**Background**

Restaurant kitchens struggle to staff the fryer and the griddle. An integrator wants a robotic frying and cooking station: a robot arm on a cart, with cameras, a screen and its own tools. He fits each one to a customer's kitchen, so aiming, tools and program change from site to site. The arm is to be the maker's own, so that spares don't depend on another robot builder.

**Goals**

- Lift, shake and empty a fry basket holding 8 N of food; turn, scrape and pick up food; change tools unaided. Loss of air or power must not drop a tool.
- Carry 7 kg at the flange, tool included. The wrist reaches 800 mm from the arm's turning axis, 1,100 mm above the floor, ahead and to both sides.
- Flange speed up to 1.5 m/s, and no faster.
- Watch the work in colour, depth and temperature from at least 1.9 m up.
- 50 a year. A premium product: cost counts after hygiene and safety.

**Constraints**

- Stands free, without fixings; staff roll it away. Levels out 6 mm of floor error.
- Righting moment 1.5 times the overturning moment, at rest and in a stop.
- At most 210 kg and 2,500 mm high. Below 1,500 mm, arm aside, 800 × 650 mm with its tools on board. Within 150 mm of the floor, 450 mm across, for the cooks' feet.
- 230 V single phase, 1.2 kW; air at 6 bar.
- Grease, steam and hosing: arm to IP67, no cables or hoses outside it.
- Flange to ISO 9409-1-31.5-4-M5; screen mount VESA 75; fryer's hanging bar 16 mm thick.
- Runs only with the site's laser scanner connected.
- The maker is a small machine builder with machining, welding, printing and assembly, and suppliers for mouldings, castings, forgings, extrusions, sheet metal, gears and electronics.

# The design

**1. What the brief loads**

The hardest case is 7 kg held out sideways. With the load's centre 150 mm beyond the flange, it hangs 1.09 m from the shoulder: 68.7 N × 1.09 m = 75 N m. The arm's own weight adds about 70 N m, by estimate. The same load tries to tip a narrow cart, so reach and stability are settled together.

**2. Standing free on a narrow base**

Four levelling castors carry the cart. In work it stands on their rubber feet, 280 mm apart across the cart, with the wheels 2 mm clear. I estimate the mass at 183 to 197 kg. At the lower figure, with the load, it rights itself with 190 kg × 9.81 × 0.14 m = 261 N m. Load and arm at full reach take about 158 N m: 145 about the shoulder, and 13 because it stands 50 mm out. A stop while swinging takes about 80 more.

- At rest the factor is 261/158 = 1.65.
- In a stop it is 261/238 = 1.10, which misses the brief.

Moving the castors outward doesn't cure this. A castor sweeps about 71 mm round its pivot, so within 450 mm the pivot can stand 154 mm out: 287 N m, a factor of 1.21. Ballast alone would need a cart of about 250 kg. Separate outriggers, with feet like these just inside the 450 mm, would reach 1.5, but staff would have four more things to set. I keep the castors, limit the speeds and ramp every stop over 0.5 s. That falls short, so outriggers must take over from the castors' feet, 200 mm out to each side and further ahead and behind: 190 kg × 9.81 × 0.2 m = 373 N m, a factor of 373/238 = 1.57. They may add 13 kg. How they reach past the castors, the panels and the pedal, and what holds them to the frame, is still to be worked out. The model that follows has neither the outriggers nor their foot switches, and isn't to be released without them.

Four steel plates of 330 × 200 × 25 mm (13 kg each) lie low, toward the door, against the weight of the controls. With three, even the outriggers would give only 177 kg × 9.81 × 0.2 m = 347 N m, a factor of 1.46.

**3. An arm that reaches over the fryer**

Four axes would keep a basket level but couldn't tip it sideways. Six let a tool take any angle: three parallel joints keep a basket level, and the others turn and tip it.

The shoulder stands 1,285 mm up and 50 mm ahead of the turning axis. Reaching 800 mm at a height of 1,100 mm needs √(750² + 185²) = 772 mm of arm, dead straight. I take 440 mm and 421 mm, which keeps the elbow bent there. Full reach to the wrist is 911 mm.

**4. Torque at each joint**

Each joint has a frameless servo motor with a brake and a strain wave reducer with its own crossed roller bearing.

| Joint | Needs, N m | Rated, N m | Motor and ratio |
|---|---|---|---|
| J1 | 37, in its ramp | 110 | 600 W, 120:1 |
| J2 | 145 | 150 | 600 W, 120:1 |
| J3 | 63 | 70 | 400 W, 100:1 |
| J4 | 16.3 | 16.6 | 100 W, 80:1 |
| J5 | 16.3 | 16.6 | 100 W, 100:1 |
| J6 | 8.9, load 130 mm off axis | 9.4 | 100 W, 100:1 |

J2's motor gives 1.9 N m × 120 × 0.75 = 171 N m, so the reducer's average limit of 151 N m decides. Its brake holds 2.5 × 120 = 300 N m. J4 and J5 set how far out a 7 kg load may lie: about 150 mm past the flange, on its axis.

**5. Keeping the elbow slim**

A motor in line with J3's reducer would end 159 mm from the arm's middle. I lay it across the upper arm, 177.5 mm back, and drive the reducer by a toothed belt; the cover then ends at 109 mm. J5 is treated alike. J2's motor fits inside the barrel and drives directly.

**6. No cable outside**

Cables strapped outside would hold grease. The harness rises through J1's hollow motor, crosses J2, J3 and J5 in hollow trunnions opposite their reducers, and passes through J4's hollow reducer. It is gripped only in the deck, turret, upper arm and forearm, so that each joint's twist spreads over a loose length. Two air hoses run with it.

Covers close on 1 mm nitrile gaskets squeezed to 0.8 mm. Face and lip seals close the joints.

**7. A tool that stays on without air**

A lock held by air would drop its tool when the air fails. Here a spring of about 38 N pushes a piston with a 6° taper under six balls, which draw the tool plate home. The taper locks itself only while friction stays above tan 6° = 0.105, and greased steel can fall to about 0.1; its hold under load must be worked out, and the taper made slimmer if it slips. 6 bar frees it. Air for the grippers is shut in by a non-return valve.

Each tool plate has two pins that hang in notched pegs on the push rail, so the rail is both handle and rack. It has five docks: two spatulas, scraper, tongs and the basket gripper.

**8. Eyes above the cook**

A single head would have to turn between fryer and griddle. Two heads stand on a mast at about 2,100 and 2,175 mm, each with a depth, a colour and a thermal camera. They look 31° below level, one nearly ahead and one 38° to the side. Swivels and set screws let the integrator aim them.

**9. Cabinet and controls**

A welded frame of 40 mm stainless tube carries a 15 mm plate under the arm. In a sideways stop two arm bolts share the pull, each with 238 N m / (2 × 0.155 m) = 770 N.

Drives, supplies and valves sit on one panel behind the door. Two fans with washable filters move 75 m³/h, which carries off 250 W at a rise of 10 K. The braking resistor sits only 10 mm below the output board; how warm the board gets is to be tested.

The stop button, door switch, floor-lock switch, power buffer and site scanner all act on one safety relay. It ramps the arm down before the brakes close.

**10. Processes for fifty a year**

- **Arm links and domed covers:** sand-cast A356, 5 mm walls in the links and 3.5 mm in the covers, with draft and 2 mm machining stock. The base cut from solid would start as a 17 kg block; die-casting tools would not pay back.
- **Cabinet and basket:** laser-cut 304, folded where needed. This needs bend reliefs and open corners, and no tools.
- **Motor housings, shafts, hubs, trunnions:** turned; each housing's stator bore and bearing seat are cut in one chucking, and the shafts' journals are ground.
- **Camera heads:** an oval extrusion, sawn and milled.
- **Screen housing:** printed resin, because its kinked shape would otherwise need a mould.
- **Bought:** reducers, stators, brakes, encoders, bearings, seals, belts, castors, soft fingers, tongs drive, cameras and electronics, but for one output board.

**Making and fitting, in order**

1. Weld the frame; fit castors, outriggers, floor lock and ballast.
2. Fit mast socket, controls, door, fans and panels.
3. Lay on the deck, with its rail and pegs welded.
4. Build and test the motors on the bench.
5. Bolt down the base; add J1's drive and the turret, then the upper arm with J2's drive inside.
6. Work outward, threading the harness and tensioning belts; close the covers and fit the changer.
7. Stand the mast; fit heads and screen.
8. Hang the tools, set the feet and lock, zero the encoders at their marks, calibrate the cameras.

**Service**

- The encoders' backup cell comes out with a hatch on the base.
- Belts are reached under the covers; small motors shift to tension them. J4's belt loops round the harness, so the cables and hoses that run on into the forearm must be parted to change it.
- The arm's harness parts at one plug under its foot.

**Check against the brief**

- 7 kg: not shown, even with the load's centre within 230 mm of the wrist's centre and 130 mm of the flange's axis. J2 has only 150/145 = 1.03 in hand on an estimated arm weight, and J4 and J5 16.6/16.3 = 1.02. The arm must be weighed; if J2 then needs over 150 N m, it must have a larger reducer, while J4 and J5 can be rated up to 25 N m with the motors, reducers and brakes they have.
- Basket with 8 N of food: met on torque, as the food puts about 2.8 N m on J5, and basket, gripper and wrist about 4 more by estimate, of its 16.6; the fingers' hold in shaking is to be tested.
- Reach 800 mm: met, 911 mm at most and about 890 mm at the stated height; J1 turns ±170°.
- Flange speed: to be tested; J1 alone could give 1.56 m/s, and with J2, J3 and J5 about 2.6, so only the controller holds 1.5.
- Turning, scraping, picking up, changing tools, and keeping them without air or power: to be tested.
- Cameras above 1.9 m: met, about 2.1 m.
- Stability: met at rest on the feet, by estimate (1.65), **missed in a stop (1.10)**. On wheels trailed inward only 190 kg × 9.81 × 0.098 m = 183 N m remain, so the arm must be folded first; the outriggers' feet, wound up to 6 mm off the floor, should catch the cart if it isn't, which is to be tried while it rolls. The worst stop, with the wrist moving too, may lift the far feet briefly; how far is to be tested. Even on outriggers, the controller keeps speeds low enough for load, arm and that stop together to take at most 373/1.5 = 249 N m; the cart's weight and the stop are both to be measured for this. Lighter loads gain margin.
- Mass: 197 kg at most as modelled, by estimate, so the limit holds only if the outriggers stay within 13; to be weighed.
- Height: met, about 2,230 mm with the arm lowered; a long tool held straight up would pass 2,500 mm, so the controller keeps every tool below that.
- Plan: met, about 677 × 553 mm with all five tools hung; outriggers that clear the castors' swing make it about 30 mm longer.
- Width near the floor: met, about 422 mm with castors swung out, and 442 mm over the outriggers' feet if their soles are 42 mm wide, like the castors'.
- Levelling: met on the castors' feet, 8 mm; the outriggers' must wind as far.
- Power: not shown; the joints give 630 W with every one at rated torque and full speed, which takes about 850 W at the motors. Computers, cameras, screen, brakes, valves and fans add about 260 W. The 90 W left is too little for the other losses, so the controller must cap the joints' total, at a figure to be worked out and then tested.
- IP67: to be tested. No cable or hose outside the arm: met. Hosing the cabinet: not shown; its end panels have open 5 and 7 mm vents into a space with 230 V, so they need baffles that keep a jet out.
- Flange, VESA 75 and 16 mm bar: met.
- Scanner: met; the relay stays open without it.
- Cost: not costed.

Three more hazards stay open. There are no hard stops, so joint limits rest on the controller. A sudden step of full peak torque at J1 or J2 would move the cart. For both, I take drives and encoders with safety-rated limits on position, speed and torque; that they come in the sizes drawn is to be settled with their makers, and how low J1's and J2's torque must stay is to be worked out and tested. J2's limit can't go under the 145 N m that holds the load, so there the speed limit must cut such a step short. The floor switch sees the lock's pedal, not the four feet, so staff must still wind those down; each outrigger's foot needs a switch, wired in with the pedal's, so that the arm starts only when all four bear.

design.py (build123d, millimetres) builds the pieces and their assembly, and ends with product, the parts list, where each made piece names the folder of its shop programs. Part 1 of 6:

FILE: design.py
"""A kitchen assistant: a six-axis arm on a stainless cart, with a camera mast, a screen and a rack of tools."""

import math
from bisect import bisect
from collections import defaultdict, namedtuple
from contextlib import contextmanager, nullcontext
from functools import cache
from itertools import accumulate

from build123d import *


# ---------------------------------------------------------------- Axes
ARM_X, ARM_Z = 47, 955  # the middle of the foot, on the cart
SHOULDER_X, SHOULDER_Z = 50, 330
UPPER_ARM, ELBOW_OFFSET, FOREARM, WRIST = 440, 35, 420, 80
POSE = {"J1": 4, "J2": 14.5, "J3": 27.5, "J4": 0, "J5": 22, "J6": 0}  # from upright; forward and down are positive
TRAVEL = {"J1": (-170, 170), "J2": (-100, 145), "J3": (-205, 70), "J4": (-190, 190), "J5": (-125, 125), "J6": (-360, 360)}  # J3 against the upper arm
# The cart stands free, so the controller holds the axes to the speeds in AXES, and the flange to 1.5 m/s; it takes RAMP seconds to reach them or to stop.
# J1's ramp twists the cart with 37 N m, which the rubber feet hold with 120 on a greasy floor; a power cut ends in that ramp too.
RAMP = 0.5

# ---------------------------------------------------------------- Shop sizes
PITCH = {2.5: 0.45, 3: 0.5, 4: 0.7, 5: 0.8, 6: 1, 8: 1.25, 10: 1.5}
CLEARANCE = {2.5: 2.9, 3: 3.4, 4: 4.5, 5: 5.5, 6: 6.6, 8: 9, 10: 11}
COUNTERBORE = {2.5: 5.3, 3: 6.2, 4: 8.2, 5: 9.5, 6: 11}
CAP_HEAD = {2.5: (4.5, 2), 3: (5.5, 2.5), 4: (7, 3), 5: (8.5, 4), 6: (10, 5), 8: (13, 6), 10: (16, 8)}  # ISO 4762: head, key
BUTTON_HEAD = {3: (5.7, 1.65, 2), 4: (7.6, 2.2, 2.5), 5: (9.5, 2.75, 3), 6: (10.5, 3.3, 4)}  # ISO 7380: head, height, key
BEARINGS = {6800: (10, 19, 5), 6901: (12, 24, 6), 6805: (25, 37, 7), 6808: (40, 52, 7)}
MARK = (2.2, 1)  # a dot on each side of a joint; the two stand in line at the axis's zero
TICK, TICK_LONG, TICK_COUNT, TICK_PITCH = (1, 0.8), 5, 11, {"Base": 3, "Turret": 2.7}  # J1 has a scale and a vernier instead; tick: width, depth
LEAD_IN, SLIP, WIDE_SLIP, PRESS, SEAT = 0.5, 0.04, 0.15, 0.02, 0.01  # on diameters: sliding, the same over 100, a pressed pin, a bearing ring
WALL, COVER_WALL, STOCK, DRAFT = 5, 3.5, 2, 0.025  # castings; draft as a slope
GASKET, GASKET_GAP = 1, 0.8
EDGE_BREAK = 0.3  # on cut edges of pieces that are too large to tumble

# ---------------------------------------------------------------- Drives
Motor = namedtuple("Motor", "stator gap stack bearing end hollow body flange thick pcd count screw pilot brake encoder nose")
MOTORS = {
    "600 W": Motor(72, 44, 34, 6805, 24, 19, 85, 112, 6, 104, 12, 4, 50, 70, 44, 35),
    "400 W": Motor(54, 32, 42, 6901, 10, 0, 66, 80, 5, 73, 4, 3, 32, 52, 30, 24),
    "100 W": Motor(40, 23, 26, 6800, 8, 5, 54, 70, 5, 62, 4, 3, 26, 40, 24, 16),
}
RATINGS = {"600 W": (1.9, 2.5, 10), "400 W": (1.27, 1.3, 7), "100 W": (0.46, 0.32, 4)}  # steady torque and brake torque in N m, the brake's watts
PILOT, SHIELD, BRAKE, BRAKE_FLANGE, ENCODER, FLAT, LEAD_SLOT = 3, 5, 13, 3, 8, 0.5, 6
# The front bearing is shut in between a lip and a snap ring. The rear one floats in its seat, on a nested wave spring that holds the shaft
# forward with more than the wave generator's thrust, which is 155 N at J2's peak. The spring's gap may be 0.5 out either way.
# Both bearings have C3 clearance, because their thin rings are pressed.
WAVE_WASHER, PRELOADS = (4, 2), {"600 W": 260, "400 W": 70, "100 W": 45}  # free and fitted; newtons as fitted
WAVE_FORM = (4, 0.6)  # waves, thickness
SNAP_RING, SNAP_GROOVE = (1.2, 1), (1.3, 0.6)  # thickness, and how far it stands into the bore; width, depth
SEALED_NOSE = (22, 11)  # the hollow shaft's end, which runs in a seal in the reducer's output: diameter, length
# From the output face backward: output with its screws and dowels, nose, flange, rear boss, the input shaft if a belt drives it,
# and the input's lip seal if it sits on a motor.
Reducer = namedtuple("Reducer", "cup output proud plate bore out_pcd out_count out_screw dowel nose front rear flange pcd count screw boss back shaft tip hollow seal")
REDUCERS = {
    "32": Reducer(82, 78, 4, 14, 32, 42, 8, 6, (5, 48), 96, 33, 43, 112, 104, 12, 4, 0, 43, 24, 0, 0, (32, 4)),
    "25": Reducer(63.5, 58, 3, 11, 0, 30, 6, 5, (6, 44), 73, 19, 27, 85, 79, 12, 3, 73, 35, 10, 48, 0, None),
    "17 hollow": Reducer(43, 50, 4, 11, 15, 36, 6, 4, None, 60, 27, 35, 79, 70, 6, 4, 58, 52, 20, 72, 15, None),
    "17": Reducer(43, 44, 3, 7, 0, 18, 8, 3, (4, 34), 50, 8, 14, 62, 56, 8, 3, 47, 21, 8, 31, 0, None),
    "14 flange": Reducer(35.6, 36, 3, 7, 9, 29, 8, 2.5, (3, 29), 42.5, 13, 20, 55, 49, 6, 3, 0, 20, 8, 0, 0, (14, 3)),
}
OUTPUT_DOWEL, DOWEL_SUNK, GREASE_WAY = 12, 6, (3, (0, -24))  # length; in the output; through J2's hub and output: diameter, place
# Each output but J4's has a dowel and a diamond pin, which bears only along the bolt circle. They are pressed into the link, and slip into the output;
# J5's could not pass the forearm's cheeks, and are set into the output with retaining compound instead.
LONG_DOWEL, DIAMOND_LAND = 16, 0.25  # the length at J1 and J2; the width of a diamond pin's two lands, as a part of its diameter
Pulley = namedtuple("Pulley", "teeth pitch line groove depth width rim bore screw")
PULLEYS = {  # HTD 5M and 3M
    "Elbow pulley": Pulley(24, 5, 0.57, 3.3, 2.2, 12, 42, 10, 4),
    "Wrist pulley": Pulley(32, 3, 0.38, 1.9, 1.2, 9, 34, 8, 3),
    "Hollow pulley": Pulley(32, 3, 0.38, 1.9, 1.2, 9, 34, 20, 3),
}
PULLEY_FLANGE = 1.5
J3_CENTRES, J4_CENTRES, J5_CENTRES = 177.5, 45, 157.5  # belts of 475, 186 and 411
J1_CABLE_R, J1_CABLE_TURNS = 21, (180, 196)  # J1's own two cables rise beside the bundle
POWER_CABLES, ENCODER_CABLE, COAX = {"600 W": 4.8, "400 W": 4.8, "100 W": 3.8}, 2.8, 1.8
GUARD_TUBES = {"J1": (18, 130, 10), "J4": (14, 82, 7)}  # diameter, length under the head, and of the pressed seat; 1 wall
CABLE_GRIPS = {"Turret": (30, 8, 33, 16), "Upper arm": (56, 5, 60, 14), "Forearm": (70, 8, 74, 12)}  # split grommets: hole, depth, flange, bore
TRUNNIONS = {6808: (32, 27, 48), 6805: (19, 20, 33)}  # by bearing: bore, length under the head, lip seal
TRUNNION_BORES = {6808: 39.94, 6805: 24.96}  # in the link that it is pressed into

# ---------------------------------------------------------------- Base
FOOT, FOOT_HIGH, FOOT_CORNER, FOOT_BOLTS = 190, 16, 12, 155
FOOT_DOWELS, FOOT_DOWEL, FOOT_SLOT = [(60, -85), (-60, 85)], 6, 7  # the first stands in a hole, the second in a slot of this length
BASE_R, BASE_HIGH, BOX_BACK, BOX_HALF, BOX_HIGH = 86, 165, 101, 60, 148
HATCH_Y, HATCH_Z, HATCH, HATCH_SCREWS, HATCH_WINDOW, HATCH_DROP = 89, 77, (80, 110), (66, 96), (52, 52), 8
HATCH_THICK, HATCH_RIM, HATCH_BEVEL, HATCH_CORNER, HATCH_DIMPLE = 6, 2.5, 30, 7, (22, 42)  # bevel in degrees
BOX_SCREWS, BASE_PLUG_Z = [(-89, 47), (-89, -47)], 155
CELL, HOLDER, HOLDER_PAD = (17, 33.5), (42, 21, 17), 2
J1_OUTPUT, J1_SEAL = 168, (150, 160, 5, 1)  # seal: bore, outside, depth of its seat, gap that it spans

# ---------------------------------------------------------------- Turret
TURRET_Z, TURRET_FLOOR, TURRET_HUB, TURRET_GAP, TURRET_LEFT, TURRET_RIGHT = 166, 243, 178, 73, 113, 88
TURRET_SIDE = [(-82, 182, 20), (88, 182, 20), (SHOULDER_X, SHOULDER_Z, 66)]
TURRET_ROWS = [(158, -85, 85, -85, 85, 2), (180, -87, 87, -88, 89, 2.1), (212, -80, 90, -95, 101, 2.4),
    (255, -57, 108, -104, 118, 3.3), (310, -42, 138, -112, 136, 4.4), (410, -40, 142, -116, 142, 5)]
TURRET_PLUGS, FLOOR_HOLE = [(-36, 182, 85), (48, 182, 79)], 54
FLOOR_PLUG = (56, 57, 6, 4)  # over size for its cored hole: shank, bead, depth to the bead, length of the lead-in
TURRET_PAD, THROAT_BLEND = (28, 216, 1.5), 8  # the arch on its back: width, top, height
SHOULDER_COVER, SHOULDER_COVER_PCD = 89, 70
J2_OUTPUT, HUB_D, HUB_SEAT, HUB_FLANGE, HUB_PCD, TURRET_WAY_Z = 72, 58, 87, 80, 69, 216
J2_SEAL, SEAL_CARRIER = (80, 88, 3, 2), 11  # the carrier's length

# ---------------------------------------------------------------- Upper arm
BARREL_HALF, FORK_GAP, FORK_HALF, CROTCH_Z, J3_SEAT, J3_OUTPUT = 71, 64, 88, 306, 74, 55
J3_MOTOR_Z = UPPER_ARM - J3_CENTRES
J3_SEAL, J3_THREADS = (75, 82, 5, 2), 6.9  # the reducer's threads are blind, because the seal's lip runs behind them
ARM_WAY_Z = J3_MOTOR_Z - 4  # where the harness leaves the arm for the fork cover
ARM_SIDE = [(0, 0, 63.5), (0, UPPER_ARM, 55)]
ARM_ROWS = [(-70, -90, 90, -84, 84, 8), (10, -78, 78, -80, 80, 7), (70, -61, 61, -65, 65, 4.5), (130, -57, 57, -60, 60, 4), (195, -57, 57, -60, 60, 4),
    (235, -63, 63, -73, 73, 4.5), (285, -78, 78, -104, 104, 6), (340, -84, 84, -116, 116, 8), (505, -84, 84, -118, 118, 8)]
CABLE_COVER_Y, CABLE_COVER_Z = 46, (86, 206)

# ---------------------------------------------------------------- Elbow
ELBOW_HALF, ELBOW_BACK, ELBOW_FRONT, ELBOW_TOP = 62, -46, 95, 84
ELBOW_SIDE = [(-44, -34, 19), (32, -34, 19), (92, 0, 19), (92, 80, 19), (-17, 80, 19), (-44, 22, 19)]
J4_OUTPUT, J4_MOTOR_X, J4_MOTOR_Z, J4_SEAL = 99, 20, ELBOW_OFFSET - J4_CENTRES, (81, 88, 3, 2)

# ---------------------------------------------------------------- Forearm and wrist
ROOT_X, SEAM_X, SEAM_SCREWS, SEAM_PILOT, ROOT_WEB, ROOT_LUG = 97, 178, 78, 84, 106, 168
ROOT_ROWS = [(ROOT_X - STOCK, -48, 48, -48, 48, 3.6), (135, -49, 49, -49, 49, 5), (SEAM_X + STOCK, -50, 50, -50, 50, 8)]
FOREARM_SIDE = [(160, -35, 16), (FOREARM, 0, 43), (160, 35, 16)]
FOREARM_HALF, WRIST_GAP, WRIST_CROTCH, J5_SEAT, J5_OUTPUT = 48, 36.5, 340, 44, 34
J5_MOTOR_X = FOREARM - J5_CENTRES
J5_SEAL, J5_STRETCH = (58, 66, 3, 1.5), 1.2  # the seal is stretched into a groove in the wrist, and runs outside the reducer's screws
WRIST_PORT_X = 29  # for the leak test; its plug is set flush in sealant, and bears on nothing
WRIST_HALF, WRIST_R, J6_MOTOR_X, NOSE_END, J6_SEAL = 35, 37, 50, 77, (40, 50)
NOSE_SCREWS_Z, J6_TURN = 14, 225  # under their heads, from the motor's face; the motor's turn in the wrist
# ISO 9409-1-31.5-4-M5
FLANGE_D, FLANGE_PCD, FLANGE_RECESS, FLANGE_PIN = 40, 31.5, (20, 6), 5
FLANGE_SUNK = 3  # the heads of its own screws

# Domed covers: outline, height, width of the rounded edge, how far each corner leans in at the top, screws, thread, ports for the leak test, dimples,
# and the places where a pulley turns under it.
Cover = namedtuple("Cover", "outline high edge lean screws thread ports dimples reliefs", defaults=[(), (), ()])
COVERS = {
    "Turret cover": Cover([(-3, 224, 38), (SHOULDER_X, SHOULDER_Z, 62)], 27, 20, [(4, 10), (0, 0)],
        [(-27, 256), (0, 193), (56, 245), (104, 325), (28, 380)], 4),
    "Fork cover": Cover([(0, J3_MOTOR_Z, 54), (0, UPPER_ARM, 52)], 20, 17, [(0, 5), (0, 0)], [(0, 215.5), (47, 268), (47, 447), (-47, 447), (-47, 268)], 4),
    "Cable cover": Cover([(28, 108, 21), (28, 184, 21), (-28, 184, 21), (-28, 108, 21)], 14, 17,
        [(-7, 0), (-7, 0), (7, 0), (7, 0)], [(41, 104), (41, 190), (-41, 190), (-41, 104)], 4),
    "Elbow top cover": Cover([(77, -33, 16), (77, 33, 16), (-17, 43, 16), (-17, -43, 16)], 12, 11,
        [(-9, 0), (-9, 0), (0, 0), (0, 0)], [(82, -41), (82, 41), (-23, 49), (-23, -49)], 4, [(56, 0)]),
    "Elbow back cover": Cover([(28, -41, 16), (28, 41, 16), (-34, 41, 16), (-34, -41, 16)], 15, 11,
        [(-10, 0), (-10, 0), (0, 0), (0, 0)], [(33, -49), (33, 49), (-38, 48), (-38, -48)], 4),
    "Forearm cover": Cover([(204, -24, 22), (FOREARM, 0, 40), (204, 24, 22)], 21.5, 13, [(36, 4), (0, 0), (36, -4)],
        [(305, -37), (424, -35), (455, 0), (424, 35), (305, 37), (198, 0)], 3, (), [(402, 24), (402, -24)], [(J5_MOTOR_X, 0), (FOREARM, 0)]),
}
COVER_SEAT, PORT_BOSS, DIMPLE = 5, 7, (3.2, 1.2)  # under the screw heads; depth of a port's M5 thread
RELIEF = (42, 1.5)  # milled into the cast ceiling, which so stands 3 clear of a pulley: diameter, depth

# ---------------------------------------------------------------- Tool changer and tools
CHANGER, CHANGER_BOSS, BOSS_GAP, PISTON, STROKE, TAKE_UP = 26, 22, 0.3, 16, 5, 4  # gap: to the tool; take-up: the piston's spare travel when locked
BALL, BALL_R, BALL_Z, BALL_TURNS, BALL_LIP, LOCK_TAPER = 5, 9.8, 33, range(0, 360, 60), (4.8, 0.4), 6  # lip: mouth, depth
PLATE_D, PLATE_HIGH, PLATE_PCD, LOCK_RING, CLOCK_PIN_R, HANG_PIN_Z, HANG_PIN, HANG_PIN_SUNK = 50, 20, 40, 30, 20, 6, 5, 8
BOSS_END = CHANGER + PLATE_HIGH - BOSS_GAP
HANG_COLLAR, HANG_PLAY, REST_PIN, FLUTES = (10, 3), 0.2, 24, (8, 8, 1.5)  # play: of a collar beside its peg; flutes: count, cutter, depth
CLOCK_PIN, CLOCK_SUNK, CLOCK_LAND, CLOCK_BUSH = (4, 22), 12, 6, (7, 12, 0.8)  # bush to DIN 179: outside, length, mouth
SPRING_D, SPRING_WIRE, SPRING_FITTED, SPRING_FREE, SPRING_COILS, SPRING_SEAT = 8.5, 1.2, 31, 44, 16, 1
OUTER_PIPE, INNER_PIPE, PIPE_WALL, PIPE_GLAND = (4, 91), (2.5, 149), 0.25, (1.6, 1.4)  # gland for a 1 cord: on the diameter, depth
AIR_BLOCK, AIR_BLOCK_Z, PIPE_SEATS, AIR_PORTS, AIR_PORT_TURN = (38, 14, 17.5), -9, (5, 12.5), (7, 14), 45  # flange, hub, length
AIR_RING, AIR_GROOVE = (7, 1.5), (2, 0.9)
GRIPPER_HUB, FINGER_X, GRIP_D, GRIP_FLATS, GRIP_LONG, GRIP_STUB, GRIP_X = (80, 14), 29, 44, 37, 84, 16, 195
TONGUE, TONGUE_IN, TONGUE_SCREWS = (12, 32), 17, [(0, 11.5), (0, -11.5)]  # in: past the grip's axis
TONGUE_LEAD = (5.2, 30)  # length and angle of the taper on its tip, and of the flare on the grip's slot: each catches 3 a side
BASKET_SIDE = [(173, 108), (199, -65), (325, -65), (345, 108)]  # from the middle of the grip
BASKET_WALL, BASKET_BACK_Z, BASKET_SLOT_X, HANDLE_KNEE, LINK_TOP, LINK_FOOT = 1.2, 56, 212, (143, 103), (244, 90), (212, 7)
HANDLE, HANDLE_THICK, LINK_THICK = 11, 3, 2
BRACE_D, BRACE_LONG, BRACE_AT, BRACE_SLANT = 4, 76, 168, 44  # at: along the handle arm
STEM, STEM_CRANK, BEVEL = (12, 6), (35, 32, 20, 9), (0.2, 20)  # crank: leg, angle, rise, inner radius; bevel: land, angle
TANG, RIVETS, RIVET, RIVET_HOLE = 34, (9, 27), (4, 7, 2.4), 4.1  # the rivets' places from the blade's heel; shank, head, its height
BLADES = {"Spatula blade": (76, 104, 1, 11), "Scraper blade": (100, 70, 1.5, 1)}  # width, length, thickness, corner
TONGS_ADAPTER, TONGS_PCD, TONGS_OUTER, TONGS_INNER, TONGS_LINK = (75, 14), 63, (30, -56), (13, -74), (36, -88)
TONGS_RANGE = [-20, 21.6]  # at its end the scoops are shut
SCOOP_R, SCOOP_Z, SCOOP_X, SCOOP_SLANT, SCOOP_WIDE, SCOOP_SCREWS = 66, -312, 35, 10, 30, [(41, -208), (59, -208)]
SCOOP_HOLES = (2.5, 59, (-12, -83))  # they drain it: diameter, radius, bearings from its middle

# ---------------------------------------------------------------- Cart
CART_X, CART_Y, SKIRT_Z, BAND_Z, DECK_Z, SKIN, DECK, DOOR_HALF, SEAM = 425, 360, 66.5, 850, 950, 1.5, 2, 136, 2
FRAME_X, FRAME_Y, TUBE, FLOOR, ARM_PLATE = CART_X / 2 - 3, CART_Y / 2 - 3, 40, 10, 15
TUBE_WALLS = {"Post": 2, "End rail": 4, "Back rail": 4}  # the rails are tapped M4
DECK_STUDS, HARNESS_HOLE, MAST_HOLE, KEY_HOLE = (300, 210), 60, 64, 10
FLOOR_Z, PANEL_TOP, PLATE_Z = SKIRT_Z + SKIN, BAND_Z - 1.5, DECK_Z - DECK - ARM_PLATE
POST_X, POST_Y, RAIL_Z = FRAME_X - TUBE / 2, FRAME_Y - TUBE / 2, PANEL_TOP - SKIN - TUBE / 2
LIP, LIP_LONG, LIP_SCREWS = 34, 200, 140  # the panels' fixing lips
VENT_PITCH, VENT_HOLES, VENT_BANK = (12.5, 11.5), (15, 4), 62
VENTS = {-1: (305, 5, 0), 1: (700, 7, -68)}  # by end: height, hole, the fan's y
LATCH, LATCH_AT, LATCH_TRAVEL, HINGE_AT, HINGE_Z = (86, 50), (-84, 455), 14, (DOOR_HALF - 5, 6 - CART_Y / 2), (200, 700)
RIB, RIB_ACROSS, RIB_UPRIGHT = (44, 13), 246, 448
CASTOR_X, CASTOR_Y, CASTOR_HOLES, CASTOR_TRAIL, WHEEL = 173, 140, 58, 42, (56, 24)
# The cart works on its feet, with the wheels 2 clear of the floor. From there each foot winds 8 further down, to level it, or 8 up, to roll it.
CASTOR_FOOT, CASTOR_TRAVEL, AXLE_Z = (42, 36, 6), (-8, 8), WHEEL[0] / 2 + 2  # foot: sole, top, height
LOCK_X, LOCK_HOLES, LOCK_PIVOT, LOCK_FOOT, PEDAL_X, PEDAL_SWING = -50, (140, 130), (25, 34), 170, -261, 5.5
LOCK_LIFT = (LOCK_PIVOT[0] - LOCK_X) * math.tan(math.radians(PEDAL_SWING))
FLOOR_SWITCH_X, FLAG_GAP, FLOOR_LEAD = 128, 2, (78, 9)  # the switch is on within 2.5 of the lock's flag, and off beyond 4.5; its lead's hole: y, diameter
BALLAST, BALLAST_COUNT, BALLAST_Y, BALLAST_BOLTS = (330, 200, 25), 4, -45, (296, 90)  # toward the door, against the controls' weight
BALLAST_TOP = FLOOR_Z + FLOOR + BALLAST_COUNT * BALLAST[2]
RAIL_D, RAIL_HIGH, RAIL_Y, RAIL_FRONT, RAIL_BACK, RAIL_BEND = 30, 90, 163, 184, -418, 45
STAY_X, STAY_D, STAY_LEAN = -188, 16, 15
DOCKS = {"Spatula": (-110, -1), "Tongs": (40, -1), "Scraper": (55, 1), "Second spatula": (-81, 1)}  # x, side
FREE_DOCK = (-217, 1, -8)  # x, side and rise, for the tool that is on the arm
PEG, PEG_SPAN, PEG_NOTCH, PEG_VEE, PEG_RISE = (12, 72), 116, 60, 4, 5  # rise in degrees
DOCK_REST = (20, 26, 3)  # under a tool's third pin
MAST_X, MAST_D, MAST_WALL, MAST_TOP, SLEEVE_D, SLEEVE_WALL, SLEEVE_TOP, COLLAR = -152, 48.3, 4, 2060, 60, 4, 1312, (62, 25)
SOCKET, SOCKET_BOLTS = (76, 60), [(46 * math.cos(a), 46 * math.sin(a)) for a in map(math.radians, (40, 100, -100, -40))]
SOCKET_SCREWS, COLLAR_SCREWS, MAST_WIPER = (-22, -48), [(20, 12), (110, 12)], (56, 4)  # wiper: its seat in the collar
# Stock tube may be 0.45 over size, and its bore 1.2 under: each tube is located in a machined bore, and stands clear of raw ones.
TUBE_PLAY, MAST_FOOT, MAST_BORE = 0.7, 10, (40.6, 90)  # on the diameter; the mast's own seat, under the sleeve's; the bore for the core
MAST_Z, MAST_CORE, SWIVEL, SWIVEL_WASHER = PLATE_Z - SOCKET[1], (40, 2, 230), 74.5, 1.5
HEAD_LONG, HEAD_OVAL, HEAD_WALL, HEAD_CAP, HEAD_SCREWS, HEAD_OUT, HEAD_LEAN, HEAD_ARM = 360, (124, 52), 2.5, 4, 44, 44, 31, 12
HEAD_EDGE = 1.5  # the chamfer round each cap
HEADS = [(-84, 1), (128.5, -1)]  # from the lower one up: bearing from +x, and the side that its windows face
CAMERAS = {"Depth camera": (120, (25, 90), (16, 80)), "Colour camera": (220, (29, 29), (18, 18)), "Thermal camera": (290, (24, 24), (14, 14))}  # place, body, window
TRAY_Y, TRAY, TRAY_TAB = -14, (70, 3), 18
HEAD_BOSS, HEAD_CLAMP_Z, HEAD_KEY_HOLE, HEAD_GASKET = (22, 3, 22), 15, 6.5, (2, 1.6)  # boss: across, off centre, high; gasket: free, fitted
SCREEN_X, SCREEN_KINK, SCREEN_WIDE, SCREEN_UP, SCREEN_DOWN, SCREEN_THICK, SCREEN_SLANT = -247, 1197, 228, 91, 168, 24, 24
DISPLAY, DISPLAY_AT, STOP_AT, VESA, VESA_AT, BRACKET_D, SCREEN_EDGE = (180, 122), -82, (-55, 49), 75, 43, 25, 3

# ---------------------------------------------------------------- Controls
PANEL_Y, PANEL_Z, PANEL_WIDE, PANEL_THICK = FRAME_Y - TUBE - 4, (150, 800), 360, 4
# The drives have 50 of free air under them, and stand clear of the mast's foot; the supplies have 15 at each side and 35 below.
DRIVE, DRIVE_Z, DRIVE_X = (46, 150, 130), 712, [-106 + 52 * k for k in range(6)]
COMPUTER, COMPUTER_X, RESISTOR, RESISTOR_AT = (150, 180, 110), -30, (110, 40, 22), (85, 200)
BOARD, BOARD_AT, BOARD_HOLES, BOARD_STAND = (120, 90), (85, 275), (110, 80), 8
BOARD_PLUGS = {"24 V in": (45, 20), "Signals": (-45, 20), "Brakes": (0, 36), "Stop contact": (31, 34),
    "Valves": (-22, -36), "Right fan": (40, -18), "Left fan": (20, -36)}
EARTH_AT, BOND_AT, DOOR_EARTH_AT = (0, 164), (160, 232), (90, 270)  # the mains' own stud, the one for the door and the drives, the door's
DIN_LONG = {"DIN rail": 350, "Short DIN rail": 180}
DIN_RAILS = [("DIN rail", 0, 532), ("DIN rail", 0, 392), ("Short DIN rail", -85, 262)]  # mains, logic and air: x, z
DIN_DEVICES = {  # rail, x, size, grams, what it is
    "Breaker": (0, 153, (36, 86, 70), 240, "circuit breaker with 30 mA residual trip, two poles, 230 V 10 A"),
    "Mains filter": (0, 110, (46, 96, 80), 420, "mains filter 230 V 10 A"),
    "Supply 24 V": (0, 42, (60, 110, 115), 950, "power supply 230 V to 24 V 10 A"),
    "Supply 12 V": (0, -33, (60, 110, 115), 950, "power supply 230 V to 12 V 20 A"),
    "First contactor": (0, -101, (45, 76, 90), 330, "contactor 230 V 12 A, coil 24 V"),
    "Second contactor": (0, -148, (45, 76, 90), 330, "contactor 230 V 12 A, coil 24 V"),
    "Safety relay": (1, -132, (45, 100, 112), 320, "safety relay 24 V with five two-channel inputs, a monitored reset, and instant and timed outputs"),
    "Motion computer": (1, -63, (90, 100, 100), 1100, "motion computer 24 V 30 W with fieldbus and outputs"),
    "Network switch": (1, 1, (30, 100, 80), 260, "network switch 24 V 4 W"),
    "Fuses 12 V": (1, 23, (8, 70, 60), 20, "fuse terminal 12 V, with a fuse of 15 A"),
    "Fuses 24 V": (1, 53, (48, 70, 60), 120, "six fuse terminals 24 V, with fuses of 1, 1, 2, 2, 4 and 6 A"),
    "Buffer": (1, 110, (60, 100, 100), 600, "capacitor buffer module 24 V, 10 A for 1 s, with mains-failure contacts"),
    "Valve block": (2, -138, (60, 70, 70), 380, "block of two 3/2 solenoid valves 24 V 2 W, one normally shut and one normally open"),
    "Vacuum ejector": (2, -95, (18, 70, 70), 110, "vacuum ejector with solenoid valve 24 V 1 W"),
    "Tool regulator": (2, -67, (30, 70, 60), 190, "air regulator with relief, 1 bar, with non-return valve and pressure and flow switch 24 V"),
    "Air regulator": (2, -25, (45, 100, 60), 320, "air filter and regulator with closed bowl, 6 bar"),
}
FAN, FAN_HOLES, FAN_PLATE, FAN_FILTER, DUCT_FOAM = (120, 25), 105, 200, 10, (12, 13)  # foam: as the end panel squeezes it, from 18
INLETS = {"Mains inlet": (80, 26, 20), "Air inlet": (30, 20, 14), "Scanner socket": (-60, 22, 16), "Reset socket": (-100, 17, 12)}  # x, flange, thread
INLET_Z = 135
DOOR_SWITCH, DOOR_SWITCH_AT, DOOR_SWITCH_HOLES = (36, 26, 13), (-90, -164), [(11, 0), (-11, 0)]  # its face is flush with the floor plate's edge
ARM_PLUG, ARM_SOCKET, SOCKET_Z, SOCKET_BRACKET = (56, 24, 40), (12, 48, 14), 884, (70, 50, 3)  # plug: body, height, thread; socket: height, thread, its length


# ================================================================ Features
LEFT, RIGHT, FRONT, BACK, DOWN = Rot(-90, 0, 0), Rot(90, 0, 0), Rot(0, 90, 0), Rot(0, -90, 0), Rot(180, 0, 0)
UPRIGHT = Plane((0, 0, 0), x_dir=(0, 0, 1), z_dir=(0, 1, 0))
ON_FLOOR = (Align.CENTER, Align.CENTER, Align.MIN)


def left(y, x=0, z=0):
    """A place on a link's left side, looking out."""
    return Pos(x, y, z) * LEFT


def right(y, x=0, z=0):
    return Pos(x, -y, z) * RIGHT


def radial(turn, z, r):
    """A place on a round piece, looking out from its axis."""
    return Rot(0, 0, turn) * Pos(r, 0, z) * FRONT


def ring_of(pcd, count, start=None):
    """Points on a bolt circle, straddling the x axis unless a start angle is given."""
    start = 180 / count if start is None else start
    return [(pcd / 2 * math.cos(a), pcd / 2 * math.sin(a)) for a in (math.radians(start + 360 * k / count) for k in range(count))]


def corners(wide, high):
    return [(sx * wide / 2, sy * high / 2) for sx, sy in ((1, 1), (-1, 1), (-1, -1), (1, -1))]


def block(x0, x1, y0, y1, z0, z1):
    return Solid.make_box(x1 - x0, y1 - y0, z1 - z0, Plane((x0, y0, z0)))


def rod(d, z0, z1, at=Location(), to=None):
    """A cylinder along the z of a place, or a cone that ends at the diameter `to`."""
    shape = Solid.make_cone(d / 2, to / 2, z1 - z0) if to else Solid.make_cylinder(d / 2, z1 - z0)
    return shape.moved(at * Pos(0, 0, z0))


def cut(*solids):
    add(list(solids), mode=Mode.SUBTRACT)


def half_section(points):
    """The face through (diameter, z) points; a third number chamfers that corner."""
    spots, out = [Vector(p[0] / 2, 0, p[1]) for p in points], []
    for k, (p, here) in enumerate(zip(points, spots)):
        out += [here + (spots[j % len(spots)] - here).normalized() * p[2] for j in (k - 1, k + 1)] if len(p) > 2 else [here]
    return Face(Wire.make_polygon(out))


def turned(*points, mode=Mode.ADD):
    revolve(half_section(points), Axis.Z, mode=mode)


def bore(at, *steps, above=2 * STOCK):
    """A stepped bore into the face at a place: (diameter, depth), and a chamfer's size for a seat with a lead-in."""
    points, top = [(0, above)], 0
    for k, (d, depth, *lead) in enumerate(steps):
        mouth = d + 2 * sum(lead)
        points += [(mouth, above)] * (k == 0) + [(mouth, -top)] * bool(k or lead) + [(d, -top - sum(lead))] * bool(lead) + [(d, -depth)]
        top = depth
    cut(Solid.revolve(half_section([*points, (0, -top)]), 360, Axis.Z).moved(at))


def drill(at, points, d, depth, above=0):
    cut(*[rod(d, -depth, above, at * Pos(*p)) for p in points])


def tap(at, points, d, depth):
    """Blind threads, drilled three pitches deeper."""
    drill(at, points, d, depth)
    drill(at, points, round(d - PITCH[d], 2), depth + 3 * PITCH[d])


def outline(circles, inset=0, z=0, least=2):
    """The wire round (x, y, r) circles, given anticlockwise."""
    circles, touches = [(Vector(x, y, z), max(r - inset, least)) for x, y, r in circles], []
    for (a, r), (b, s) in zip(circles, circles[1:] + circles[:1]):
        touches.append(math.atan2((b - a).Y, (b - a).X) - math.acos((r - s) / (b - a).length))
    edges, on = [], lambda circle, t: circle[0] + Vector(math.cos(t), math.sin(t), 0) * circle[1]
    for k, circle in enumerate(circles):
        t0, t1 = touches[k - 1], touches[k]
        edges.append(Edge.make_three_point_arc(on(circle, t0), on(circle, t0 + (t1 - t0) % math.tau / 2), on(circle, t1)))
        edges.append(Edge.make_line(on(circle, t1), on(circles[(k + 1) % len(circles)], t1)))
    return Wire(edges)


def box_outline(x0, x1, y0, y1, r):
    return [(x1 - r, y0 + r, r), (x1 - r, y1 - r, r), (x0 + r, y1 - r, r), (x0 + r, y0 + r, r)]


def across(circles, levels, inset=0, smooth=False, least=2):
    """A side outline of (x, z, r) circles carried across a link, through (y, inset) levels."""
    return Solid.make_loft([outline(circles, inset + more, -y, least).moved(RIGHT) for y, more in levels], ruled=not smooth)


def drafted(half, edge=0):
    """Levels for a body that is parted on its middle plane, with a rounded edge at each side."""
    side = [(half - edge * (1 - math.sin(a)), DRAFT * half + edge * (1 - math.cos(a))) for a in map(math.radians, (0, 40, 75) if edge else (90,))]
    side[-1] = (half, side[-1][1])
    return [(-y, more) for y, more in side[::-1]] + [(0, 0)] + side


def port(d, y0, y1, x=0, z=0):
    """A cored hole with its print, which narrows from y0 outward to y1."""
    return rod(d, 0, abs(y1 - y0), Pos(x, y0, z) * (LEFT if y1 > y0 else RIGHT), d - 2 * DRAFT * abs(y1 - y0))


def section(x, y0, y1, z0, z1, n, slope):
    """The outline across X at x. n: 2 an ellipse, 6 nearly square. Both halves lean in from z = 0 by slope."""
    y, half, edges = (y0 + y1) / 2, (y1 - y0) / 2, []
    for high in (z1, z0):
        lean, turns = slope * abs(high), [k * math.pi / 400 for k in range(401)]
        rise = [abs(math.sin(t)) ** (2 / n) if 0 < k < 400 else 0 for k, t in enumerate(turns)]
        fine = [Vector(x, y + (half - lean * r) * math.copysign(abs(math.cos(t)) ** (2 / n), math.cos(t)), high * r) for t, r in zip(turns, rise)]
        run = [0, *accumulate((b - a).length for a, b in zip(fine, fine[1:]))]
        spots = [(bisect(run, s := run[-1] * k / 16) - 1, s) for k in range(1, 16)]
        points = [fine[0], *(fine[i] + (fine[i + 1] - fine[i]) * ((s - run[i]) / (run[i + 1] - run[i])) for i, s in spots), fine[-1]]
        ways = [Vector(0, -lean, way * high).normalized() * (run[-1] / 16) for way in (1, -1)]
        edges.append(Edge.make_spline(points, ways, parameters=list(range(17)), scale=False))
    return Wire(edges)


def even(rows, step=20):
    """Rows at even steps, on curves that pass through the given ones and never overshoot them."""
    rates = [[(v - u) / (b[0] - a[0]) for u, v in zip(a, b)] for a, b in zip(rows, rows[1:])]
    slopes = [rates[0], *([2 * p * q / (p + q) if p * q > 0 else 0 for p, q in zip(a, b)] for a, b in zip(rates, rates[1:])), rates[-1]]
    count, out = round((rows[-1][0] - rows[0][0]) / step), []
    for i in range(count + 1):
        x = rows[0][0] + (rows[-1][0] - rows[0][0]) * i / count
        k = min(bisect([r[0] for r in rows], x), len(rows) - 1) - 1
        h = rows[k + 1][0] - rows[k][0]
        t = (x - rows[k][0]) / h
        out.append([(1 + 2 * t) * (1 - t) ** 2 * a + t * (1 - t) ** 2 * h * p + t * t * (3 - 2 * t) * b + t * t * (t - 1) * h * q
            for a, b, p, q in zip(rows[k], rows[k + 1], slopes[k], slopes[k + 1])])
    return out


def flowing(rows, wall=0, at=Plane.XY, slope=DRAFT):
    """A smooth solid along X through rows (x, y0, y1, z0, z1, n); with a wall, the room inside it."""
    return Solid.make_loft([at * section(x, y0 + wall, y1 - wall, z0 + wall, z1 - wall, n, slope) for x, y0, y1, z0, z1, n in even(rows)])


def cast(skin, *cores):
    add(skin)
    for core in cores:
        cut(core)


# ================================================================ Links
# Each is a skin with machining stock, less its cores; seats, faces and holes are then cut.
R32, R25, R17H, R17, R14F = REDUCERS.values()
M600, M400, M100 = MOTORS.values()
J1_SEAT = J1_OUTPUT - R32.rear - M600.thick
J2_SEAT = J2_OUTPUT - R32.rear - M600.thick
J4_SEAT = J4_OUTPUT - R17H.rear
WRIST_PORT = Pos(WRIST_PORT_X, 0, (M100.flange - 0.6) / 2)
HATCH_FACES = [right(HATCH_Y, z=HATCH_Z), Rot(0, 0, 180) * right(HATCH_Y, z=HATCH_Z)]
# The zero marks of each piece, from the shoulder outward. The encoders' turn counts are set by them.
MARKS = {
    "Turret": [Pos(SHOULDER_X + 64, TURRET_GAP + 5, SHOULDER_Z) * FRONT],
    "Upper arm": [Pos(61.5, BARREL_HALF - 5, 0) * FRONT, Pos(0, -FORK_GAP - 5, UPPER_ARM + 53)],
    "Elbow": [right(ELBOW_HALF, z=60), right(52.5, ELBOW_FRONT - 5, ELBOW_OFFSET)],
    "Forearm root": [right(48, ROOT_X + 5)],
    "Forearm": [Pos(FOREARM, -WRIST_GAP - 4, 42)],
    "Wrist": [Pos(0, 4 - WRIST_HALF, WRIST_R - 1)],
    "Nose cap": [radial(0, NOSE_END - J6_MOTOR_X - 4, M100.flange / 2)],
    "Changer body": [radial(J6_TURN, 4, 34.5)],
}


def zero_marks(name):
    for at in MARKS[name]:
        drill(at, [(0, 0)], *MARK, above=1.5)


def ticks(name):
    """J1's scale on the base's left side, or its vernier on the turret's: (x, floor, z at the joint, z at the far end) of each."""
    edge, way = (BASE_HIGH, -1) if name == "Base" else (TURRET_Z, 1)
    steps = range(-(TICK_COUNT // 2), TICK_COUNT // 2 + 1)
    return [(x := k * TICK_PITCH[name], round(math.sqrt(BASE_R**2 - x**2) - TICK[1], 1), edge, edge + way * (TICK_LONG + 2 * (k == 0))) for k in steps]


def engrave_ticks(name):
    cut(*[across([(x, z0, TICK[0] / 2), (x, z1, TICK[0] / 2)], [(floor, 0), (floor + 4, 0)], least=0) for x, floor, z0, z1 in ticks(name)])


def dowel_holes(r):
    return ring_of(r.dowel[1], 2, 90 if r is R14F else 0)


def trunnion_seat(at, bearing, deep):
    """Bearing seat and lip seal bore, in the right cheek of a fork."""
    _, outside, wide = BEARINGS[bearing]
    bore(at, (outside - SEAT, wide, LEAD_IN), (TRUNNIONS[bearing][2], deep))


@cache
def base_skin():
    with BuildPart() as skin:
        with BuildSketch(Plane.XY.offset(-STOCK)) as foot:
            Rectangle(FOOT + 1, FOOT + 1)
            chamfer(foot.vertices(), FOOT_CORNER)
        extrude(amount=FOOT_HIGH + STOCK, taper=2)
        add(rod(2 * BASE_R + 7, 0, BASE_HIGH + STOCK, to=2 * BASE_R))
        with BuildSketch(Plane.XY.offset(-STOCK)):
            with Locations((-BOX_BACK / 2 - 3, 0)):
                RectangleRounded(BOX_BACK, 2 * BOX_HALF + 6, 7)
        extrude(amount=BOX_HIGH + STOCK, taper=1.2)
        with BuildSketch():
            RectangleRounded(HATCH[0] + 8, 2 * (HATCH_Y + STOCK) + 4, 6)
        extrude(amount=HATCH_Z + HATCH[1] / 2 + 2, taper=1.2)
    return skin.part


@cache
def base_core():
    with BuildPart() as core:
        inner, web, boss = 2 * (BASE_R - WALL), J1_SEAT - 2, M600.flange + 11
        turned((0, -30), (inner + 5, -30), (inner + 6.5, -STOCK), (inner + 2, web - 14), (inner - 10, web - 8),
               (boss, web - 8), (boss - 8, web - 12), (M600.body - 4, web - 12), (M600.body - 4, J1_SEAT + 4),
               (boss, J1_SEAT + 4), (boss + 8, web), (inner - 10, web), (inner + 1, web + 6), (inner, BASE_HIGH - 19), (J1_SEAL[0] - 4, BASE_HIGH - 11),
               (J1_SEAL[0] - 4, BASE_HIGH + STOCK), (J1_SEAL[0] - 10, BASE_HIGH + 25), (0, BASE_HIGH + 25))
        with BuildPart(mode=Mode.PRIVATE) as bay:
            add(block(WALL + 1 - BOX_BACK, -40, WALL - BOX_HALF, BOX_HALF - WALL, 6, BOX_HIGH - WALL - 1))
            fillet(bay.edges(), 5)
            cut(rod(inner + 8, web - 16, web + 10))
        add(bay.part)
    return core.part


def foot_slot():
    """It points at the other dowel, and so only keeps the foot from turning."""
    (x0, y0), (x1, y1) = FOOT_DOWELS
    with BuildSketch(mode=Mode.PRIVATE) as slot:
        with Locations((x1, y1)):
            SlotOverall(FOOT_SLOT, FOOT_DOWEL + PRESS, math.degrees(math.atan2(y1 - y0, x1 - x0)))
    return slot.face()


def make_base():
    with BuildPart() as base:
        cast(base_skin(), base_core())
        cut(block(-120, 120, -120, 120, -10, 0), block(-120, 120, -120, 120, BASE_HIGH, BASE_HIGH + 10))
        bore(Pos(0, 0, BASE_HIGH), (*J1_SEAL[1:3], LEAD_IN))
        bore(Pos(0, 0, J1_SEAT + 4), (M600.flange + WIDE_SLIP, 4, LEAD_IN), (M600.body + 1, 20))
        drill(Pos(0, 0, J1_SEAT), ring_of(M600.pcd, M600.count), M600.screw, 16)
        drill(Pos(0, 0, FOOT_HIGH), corners(FOOT_BOLTS, FOOT_BOLTS), CLEARANCE[10], FOOT_HIGH)
        drill(Pos(0, 0, FOOT_HIGH), corners(FOOT_BOLTS, FOOT_BOLTS), 21, 1)
        drill(Pos(0, 0, FOOT_HIGH), FOOT_DOWELS[:1], FOOT_DOWEL + PRESS, FOOT_HIGH)
        extrude(foot_slot(), FOOT_HIGH, mode=Mode.SUBTRACT)
        for face in HATCH_FACES:
            cut(block(-60, 60, -HATCH[1] / 2 - 2, 80, 0, 10).moved(face))
            with BuildSketch(Plane(face * Pos(0, -HATCH_DROP))):
                RectangleRounded(*HATCH_WINDOW, 9)
            extrude(amount=-14, mode=Mode.SUBTRACT)
            tap(face, corners(*HATCH_SCREWS), 4, 8.5)
        drill(Pos(0, 0, BOX_HIGH), BOX_SCREWS, 6, 10)
        drill(radial(180, BASE_PLUG_Z, BASE_R), [(0, 0)], 12, 0, above=2)
        drill(radial(180, BASE_PLUG_Z, BASE_R), [(0, 0)], 6, 20)
        engrave_ticks("Base")
    return base.part


@cache
def turret_skin():
    """The round foot flares into two cheeks; the left one is domed, the right one carries the turret cover."""
    crown = [(TURRET_LEFT - 26 * (1 - math.sin(a)), 2.2 + 17 * (1 - math.cos(a))) for a in map(math.radians, (0, 17, 34, 51, 68, 85))]
    with BuildPart() as skin:
        add(across(TURRET_SIDE, [(-TURRET_RIGHT - STOCK, 2.2), (0, 0), crown[0]]))
        add(across(TURRET_SIDE, crown[:-1] + [(TURRET_LEFT, crown[-1][1])], smooth=True))
        add(flowing(TURRET_ROWS, at=UPRIGHT), mode=Mode.INTERSECT)
        add(across(COVERS["Turret cover"].outline, [(-TURRET_RIGHT - STOCK, -0.3), (-55, -1.2)]))
        wide, top, high = TURRET_PAD
        arch = Face(outline([(-z, 0, wide / 2) for z in (TURRET_ROWS[0][0] - wide, top - wide / 2)])).moved(Pos(-60, 0, 0) * FRONT)
        raised = across([(x - high, z, r) for x, z, r in TURRET_SIDE], drafted(wide)) & flowing(TURRET_ROWS, -high, UPRIGHT)
        add(raised & Solid.extrude(arch, (-40, 0, 0)))
        add([port(19, side * 55, side * (y + STOCK), x, z) for x, z, y in TURRET_PLUGS for side in (1, -1)])
    return skin.part


def throat(grown=0):
    """The gap between the turret's cheeks. Its floor falls away in front, where the upper arm reaches down."""
    half, floor = TURRET_GAP + grown, TURRET_FLOOR - grown
    with BuildPart() as gap:
        with BuildSketch(Plane.XZ) as side:
            Polygon((-150, floor - 30), (-48, floor), (32 - grown / 2, floor), (83 - grown, 171), (150, 171), (150, 420), (-150, 420), align=None)
            fillet([v for v in side.vertices() if -100 < v.X < 50], 14)
        extrude(amount=half, both=True)
        fillet([e for e in gap.edges().filter_by(Axis.Y, reverse=True) if e.center().Z < floor + 1 and abs(e.center().X) < 140], THROAT_BLEND + grown)
    return gap.part


@cache
def turret_ports():
    return [port(HUB_FLANGE - 4, HUB_SEAT + 10, TURRET_LEFT + 25, SHOULDER_X, SHOULDER_Z),
        across(COVERS["Turret cover"].outline, [(-TURRET_RIGHT - 22, 14), (-TURRET_GAP - 6, 13)])]


@cache
def turret_core():
    axis = left(0, SHOULDER_X, SHOULDER_Z)
    with BuildPart() as core:
        add(across(TURRET_SIDE, [(-TURRET_GAP + 2, 2), (0, 0), (TURRET_LEFT - 22, 3), (TURRET_LEFT - 12, 8), (TURRET_LEFT - 6, 16)], WALL))
        add(flowing(TURRET_ROWS, WALL + 0.5, UPRIGHT), mode=Mode.INTERSECT)
        cut(throat(WALL), block(-120, 120, -120, 120, 150, TURRET_Z + 8), rod(R32.output + 14, TURRET_Z, TURRET_HUB, to=R32.output - 6))
        cut(rod(104, TURRET_GAP, HUB_SEAT + STOCK, axis, 88), rod(88, TURRET_LEFT - 10, TURRET_LEFT, axis, 104))
        add(turret_ports())
        cut(rod(62, -TURRET_RIGHT - STOCK, -TURRET_GAP, axis, 66))
        add([rod(42, -TURRET_RIGHT - 5, -TURRET_GAP + 3, axis), rod(HUB_D - 4, TURRET_GAP - 3, HUB_SEAT + 5, axis)])
        add([rod(CABLE_GRIPS["Turret"][0], 50, TURRET_RIGHT - 4, right(0, z=TURRET_WAY_Z)), rod(FLOOR_HOLE, TURRET_FLOOR - 20, TURRET_FLOOR + 5)])
    return core.part

def make_turret():
    cover = COVERS["Turret cover"]
    with BuildPart() as turret:
        cast(turret_skin(), throat(), turret_core())
        cut(block(-120, 140, -120, 120, 150, TURRET_Z), block(-120, 140, -120, -TURRET_RIGHT, 150, 420))
        under = Pos(0, 0, TURRET_Z) * DOWN
        bore(under, (R32.output + SLIP, J1_OUTPUT - TURRET_Z, LEAD_IN), (GUARD_TUBES["J1"][0] - PRESS, TURRET_HUB - TURRET_Z))
        drill(under, ring_of(R32.out_pcd, R32.out_count), CLEARANCE[R32.out_screw], TURRET_HUB - TURRET_Z)
        drill(under, dowel_holes(R32), R32.dowel[0] - PRESS, TURRET_HUB - TURRET_Z)
        bore(left(TURRET_LEFT, SHOULDER_X, SHOULDER_Z), (SHOULDER_COVER + 0.6, 3 + GASKET_GAP),
            (HUB_FLANGE + 1, TURRET_LEFT - HUB_SEAT), (HUB_D + SLIP, TURRET_LEFT - TURRET_GAP, LEAD_IN))
        drill(left(HUB_SEAT, SHOULDER_X, SHOULDER_Z), ring_of(HUB_PCD, 8), 5, HUB_SEAT - TURRET_GAP)
        trunnion_seat(right(TURRET_RIGHT, SHOULDER_X, SHOULDER_Z), 6808, TURRET_RIGHT - TURRET_GAP)
        tap(right(TURRET_RIGHT), cover.screws, cover.thread, 7.5)
        for face in (side(y, x, z) for x, z, y in TURRET_PLUGS for side in (left, right)):
            drill(face, [(0, 0)], 20, 0, above=12)
            drill(face, [(0, 0)], 6, 20)
        zero_marks("Turret")
        engrave_ticks("Turret")
    return turret.part


@cache
def upper_arm_skin():
    """One tapered side outline from barrel to fork, waisted between them."""
    wide = FORK_HALF + STOCK
    with BuildPart() as skin:
        add(across(ARM_SIDE, drafted(wide)))
        add(flowing(ARM_ROWS, at=UPRIGHT), mode=Mode.INTERSECT)
        cut(*[block(-80, 80, y, y + 30, -80, 120) for y in (BARREL_HALF + STOCK, -BARREL_HALF - STOCK - 30)])
        add([port(2 * COVERS["Fork cover"].outline[0][2] + 2.4, side * 50, side * wide, z=J3_MOTOR_Z) for side in (1, -1)])
    return skin.part


def fork_gap(grown=0):
    """The gap for the elbow; its floor is bevelled in front, where the forearm folds in."""
    with BuildPart() as gap:
        with BuildSketch(Plane.XZ) as side:
            Polygon((-75, CROTCH_Z - grown), (24 - grown, CROTCH_Z - grown), (64 - grown, 218), (75, 218), (75, 515), (-75, 515), align=None)
            fillet([v for v in side.vertices() if 0 < v.X < 40], 16)
        extrude(amount=FORK_GAP + grown, both=True)
    return gap.part


@cache
def upper_arm_ports():
    fork, window = COVERS["Fork cover"], box_outline(-32, 32, 100, 192, 12)
    pockets = []
    for side, floor, seats in ((1, J3_SEAT + STOCK, [(88, J3_MOTOR_Z), (R25.flange + 13, UPPER_ARM)]), (-1, FORK_HALF - 7, [(60, UPPER_ARM)])):
        pocket = across(fork.outline, sorted([(side * (FORK_GAP + WALL), 5), (side * (FORK_HALF + 22), 6.2)]))
        pocket = pocket.cut(*[rod(14, 0, 55, Pos(x, side * 60, z) * (LEFT if side > 0 else RIGHT), 17) for x, z in fork.screws])
        pockets.append(pocket.cut(*[port(d, side * 60, side * floor, z=z) for d, z in seats]))
    return [*pockets, port(M600.flange - 4, J2_SEAT + STOCK, BARREL_HALF + 28), port(36, -50, -BARREL_HALF - 22), across(window, [(-85, 1.2), (-30, 0)])]


@cache
def upper_arm_core():
    with BuildPart() as core:
        add(across(ARM_SIDE, drafted(FORK_GAP), WALL))
        add(flowing(ARM_ROWS, WALL, UPRIGHT), mode=Mode.INTERSECT)
        cut(fork_gap(WALL), rod(122, J2_SEAT - 11, 80, LEFT), rod(56, BARREL_HALF - 10, 80, RIGHT, 70))
        cut(across(box_outline(-80, 80, CABLE_COVER_Z[0] - WALL, CABLE_COVER_Z[1] + WALL, 8), [(-80, 0), (9 - CABLE_COVER_Y, 0)]))
        add(upper_arm_ports())
        add([rod(M600.body - 4, 0, J2_SEAT + 5, LEFT), rod(M400.body - 4, 50, FORK_HALF, left(0, z=J3_MOTOR_Z)),
            rod(CABLE_GRIPS["Upper arm"][0], 50, FORK_HALF, right(0, z=ARM_WAY_Z))])
        add([rod(R25.nose - 4, FORK_GAP - 3, FORK_HALF, left(0, z=UPPER_ARM)), rod(44, FORK_GAP - 3, FORK_HALF, right(0, z=UPPER_ARM))])
    return core.part


def make_upper_arm():
    fork, cable = COVERS["Fork cover"], COVERS["Cable cover"]
    with BuildPart() as arm:
        cast(upper_arm_skin(), fork_gap(), upper_arm_core())
        for face in (Rot(0, 0, turn) * RIGHT for turn in (0, 180)):
            cut(block(-80, 80, 190, 520, FORK_HALF, 120).moved(face), block(-80, 80, -80, 120, BARREL_HALF, 120).moved(face))
            tap(face * Pos(0, 0, FORK_HALF), fork.screws, fork.thread, 7.5)
        bore(left(BARREL_HALF), (M600.flange + WIDE_SLIP, BARREL_HALF - J2_SEAT, LEAD_IN), (M600.body + 1, BARREL_HALF - J2_SEAT + 11))
        drill(left(J2_SEAT), ring_of(M600.pcd, M600.count), M600.screw, 11)
        bore(right(BARREL_HALF), (TRUNNION_BORES[6808], 10, LEAD_IN))
        bore(left(FORK_HALF, z=J3_MOTOR_Z), (M400.flange + 2, FORK_HALF - J3_SEAT), (M400.body + 2, FORK_HALF - FORK_GAP + 6))
        tap(left(J3_SEAT, z=J3_MOTOR_Z), ring_of(M400.pcd, M400.count), M400.screw, J3_SEAT - FORK_GAP + 1)
        bore(left(FORK_HALF, z=UPPER_ARM), (R25.flange + 1, FORK_HALF - J3_SEAT), (R25.nose + SLIP, FORK_HALF - FORK_GAP, LEAD_IN))
        tap(left(J3_SEAT, z=UPPER_ARM), ring_of(R25.pcd, R25.count), R25.screw, J3_THREADS)
        drill(right(FORK_HALF - 9, z=UPPER_ARM), [(0, 0)], 62, 0, above=4)
        trunnion_seat(right(FORK_HALF - 9, z=UPPER_ARM), 6808, FORK_HALF - 9 - FORK_GAP)
        cut(across(box_outline(-90, 90, *CABLE_COVER_Z, 8), [(-80, 0), (-CABLE_COVER_Y, 0)]))
        tap(right(CABLE_COVER_Y), cable.screws, cable.thread, 7.5)
        rims = [edge for edge in arm.edges().filter_by(GeomType.CIRCLE) if math.isclose(edge.arc_center.Y, -BARREL_HALF, abs_tol=0.01)]
        chamfer(max(rims, key=lambda edge: edge.radius), EDGE_BREAK)  # round the barrel's right face
        zero_marks("Upper arm")
    return arm.part


def elbow_plan(wall=0):
    """Seen from above, the elbow narrows to the width of the forearm."""
    half = [(-80, 70), (20, 70), (110, 48)]
    plan = Wire.make_polygon([(x, side * (y - wall), -80) for side in (1, -1) for x, y in half[::side]])
    return Solid.extrude(Face(plan), (0, 0, 200))


@cache
def elbow_skin():
    with BuildPart() as skin:
        add(across(ELBOW_SIDE, drafted(ELBOW_HALF, 11)))
        add(across(box_outline(ELBOW_BACK - 3.5, ELBOW_FRONT + 3.5, -80, ELBOW_TOP + 3.5, 4), drafted(70)), mode=Mode.INTERSECT)
        add(elbow_plan(), mode=Mode.INTERSECT)
    return skin.part


@cache
def elbow_ports():
    back = across(box_outline(ELBOW_BACK - 25, ELBOW_BACK + 20, -46.5, 30, 8), drafted(42, 6))
    top = across(box_outline(-14, 50, ELBOW_TOP - 20, ELBOW_TOP + 25, 8), drafted(42, 6))
    front = Solid.revolve(half_section([(0, J4_SEAT + STOCK), (R17H.flange - 3, J4_SEAT + STOCK), (R17H.flange - 3, ELBOW_FRONT + 22), (0, ELBOW_FRONT + 24)]),
        360, Axis.Z)
    return [back, top, front.moved(Pos(0, 0, ELBOW_OFFSET) * FRONT)]
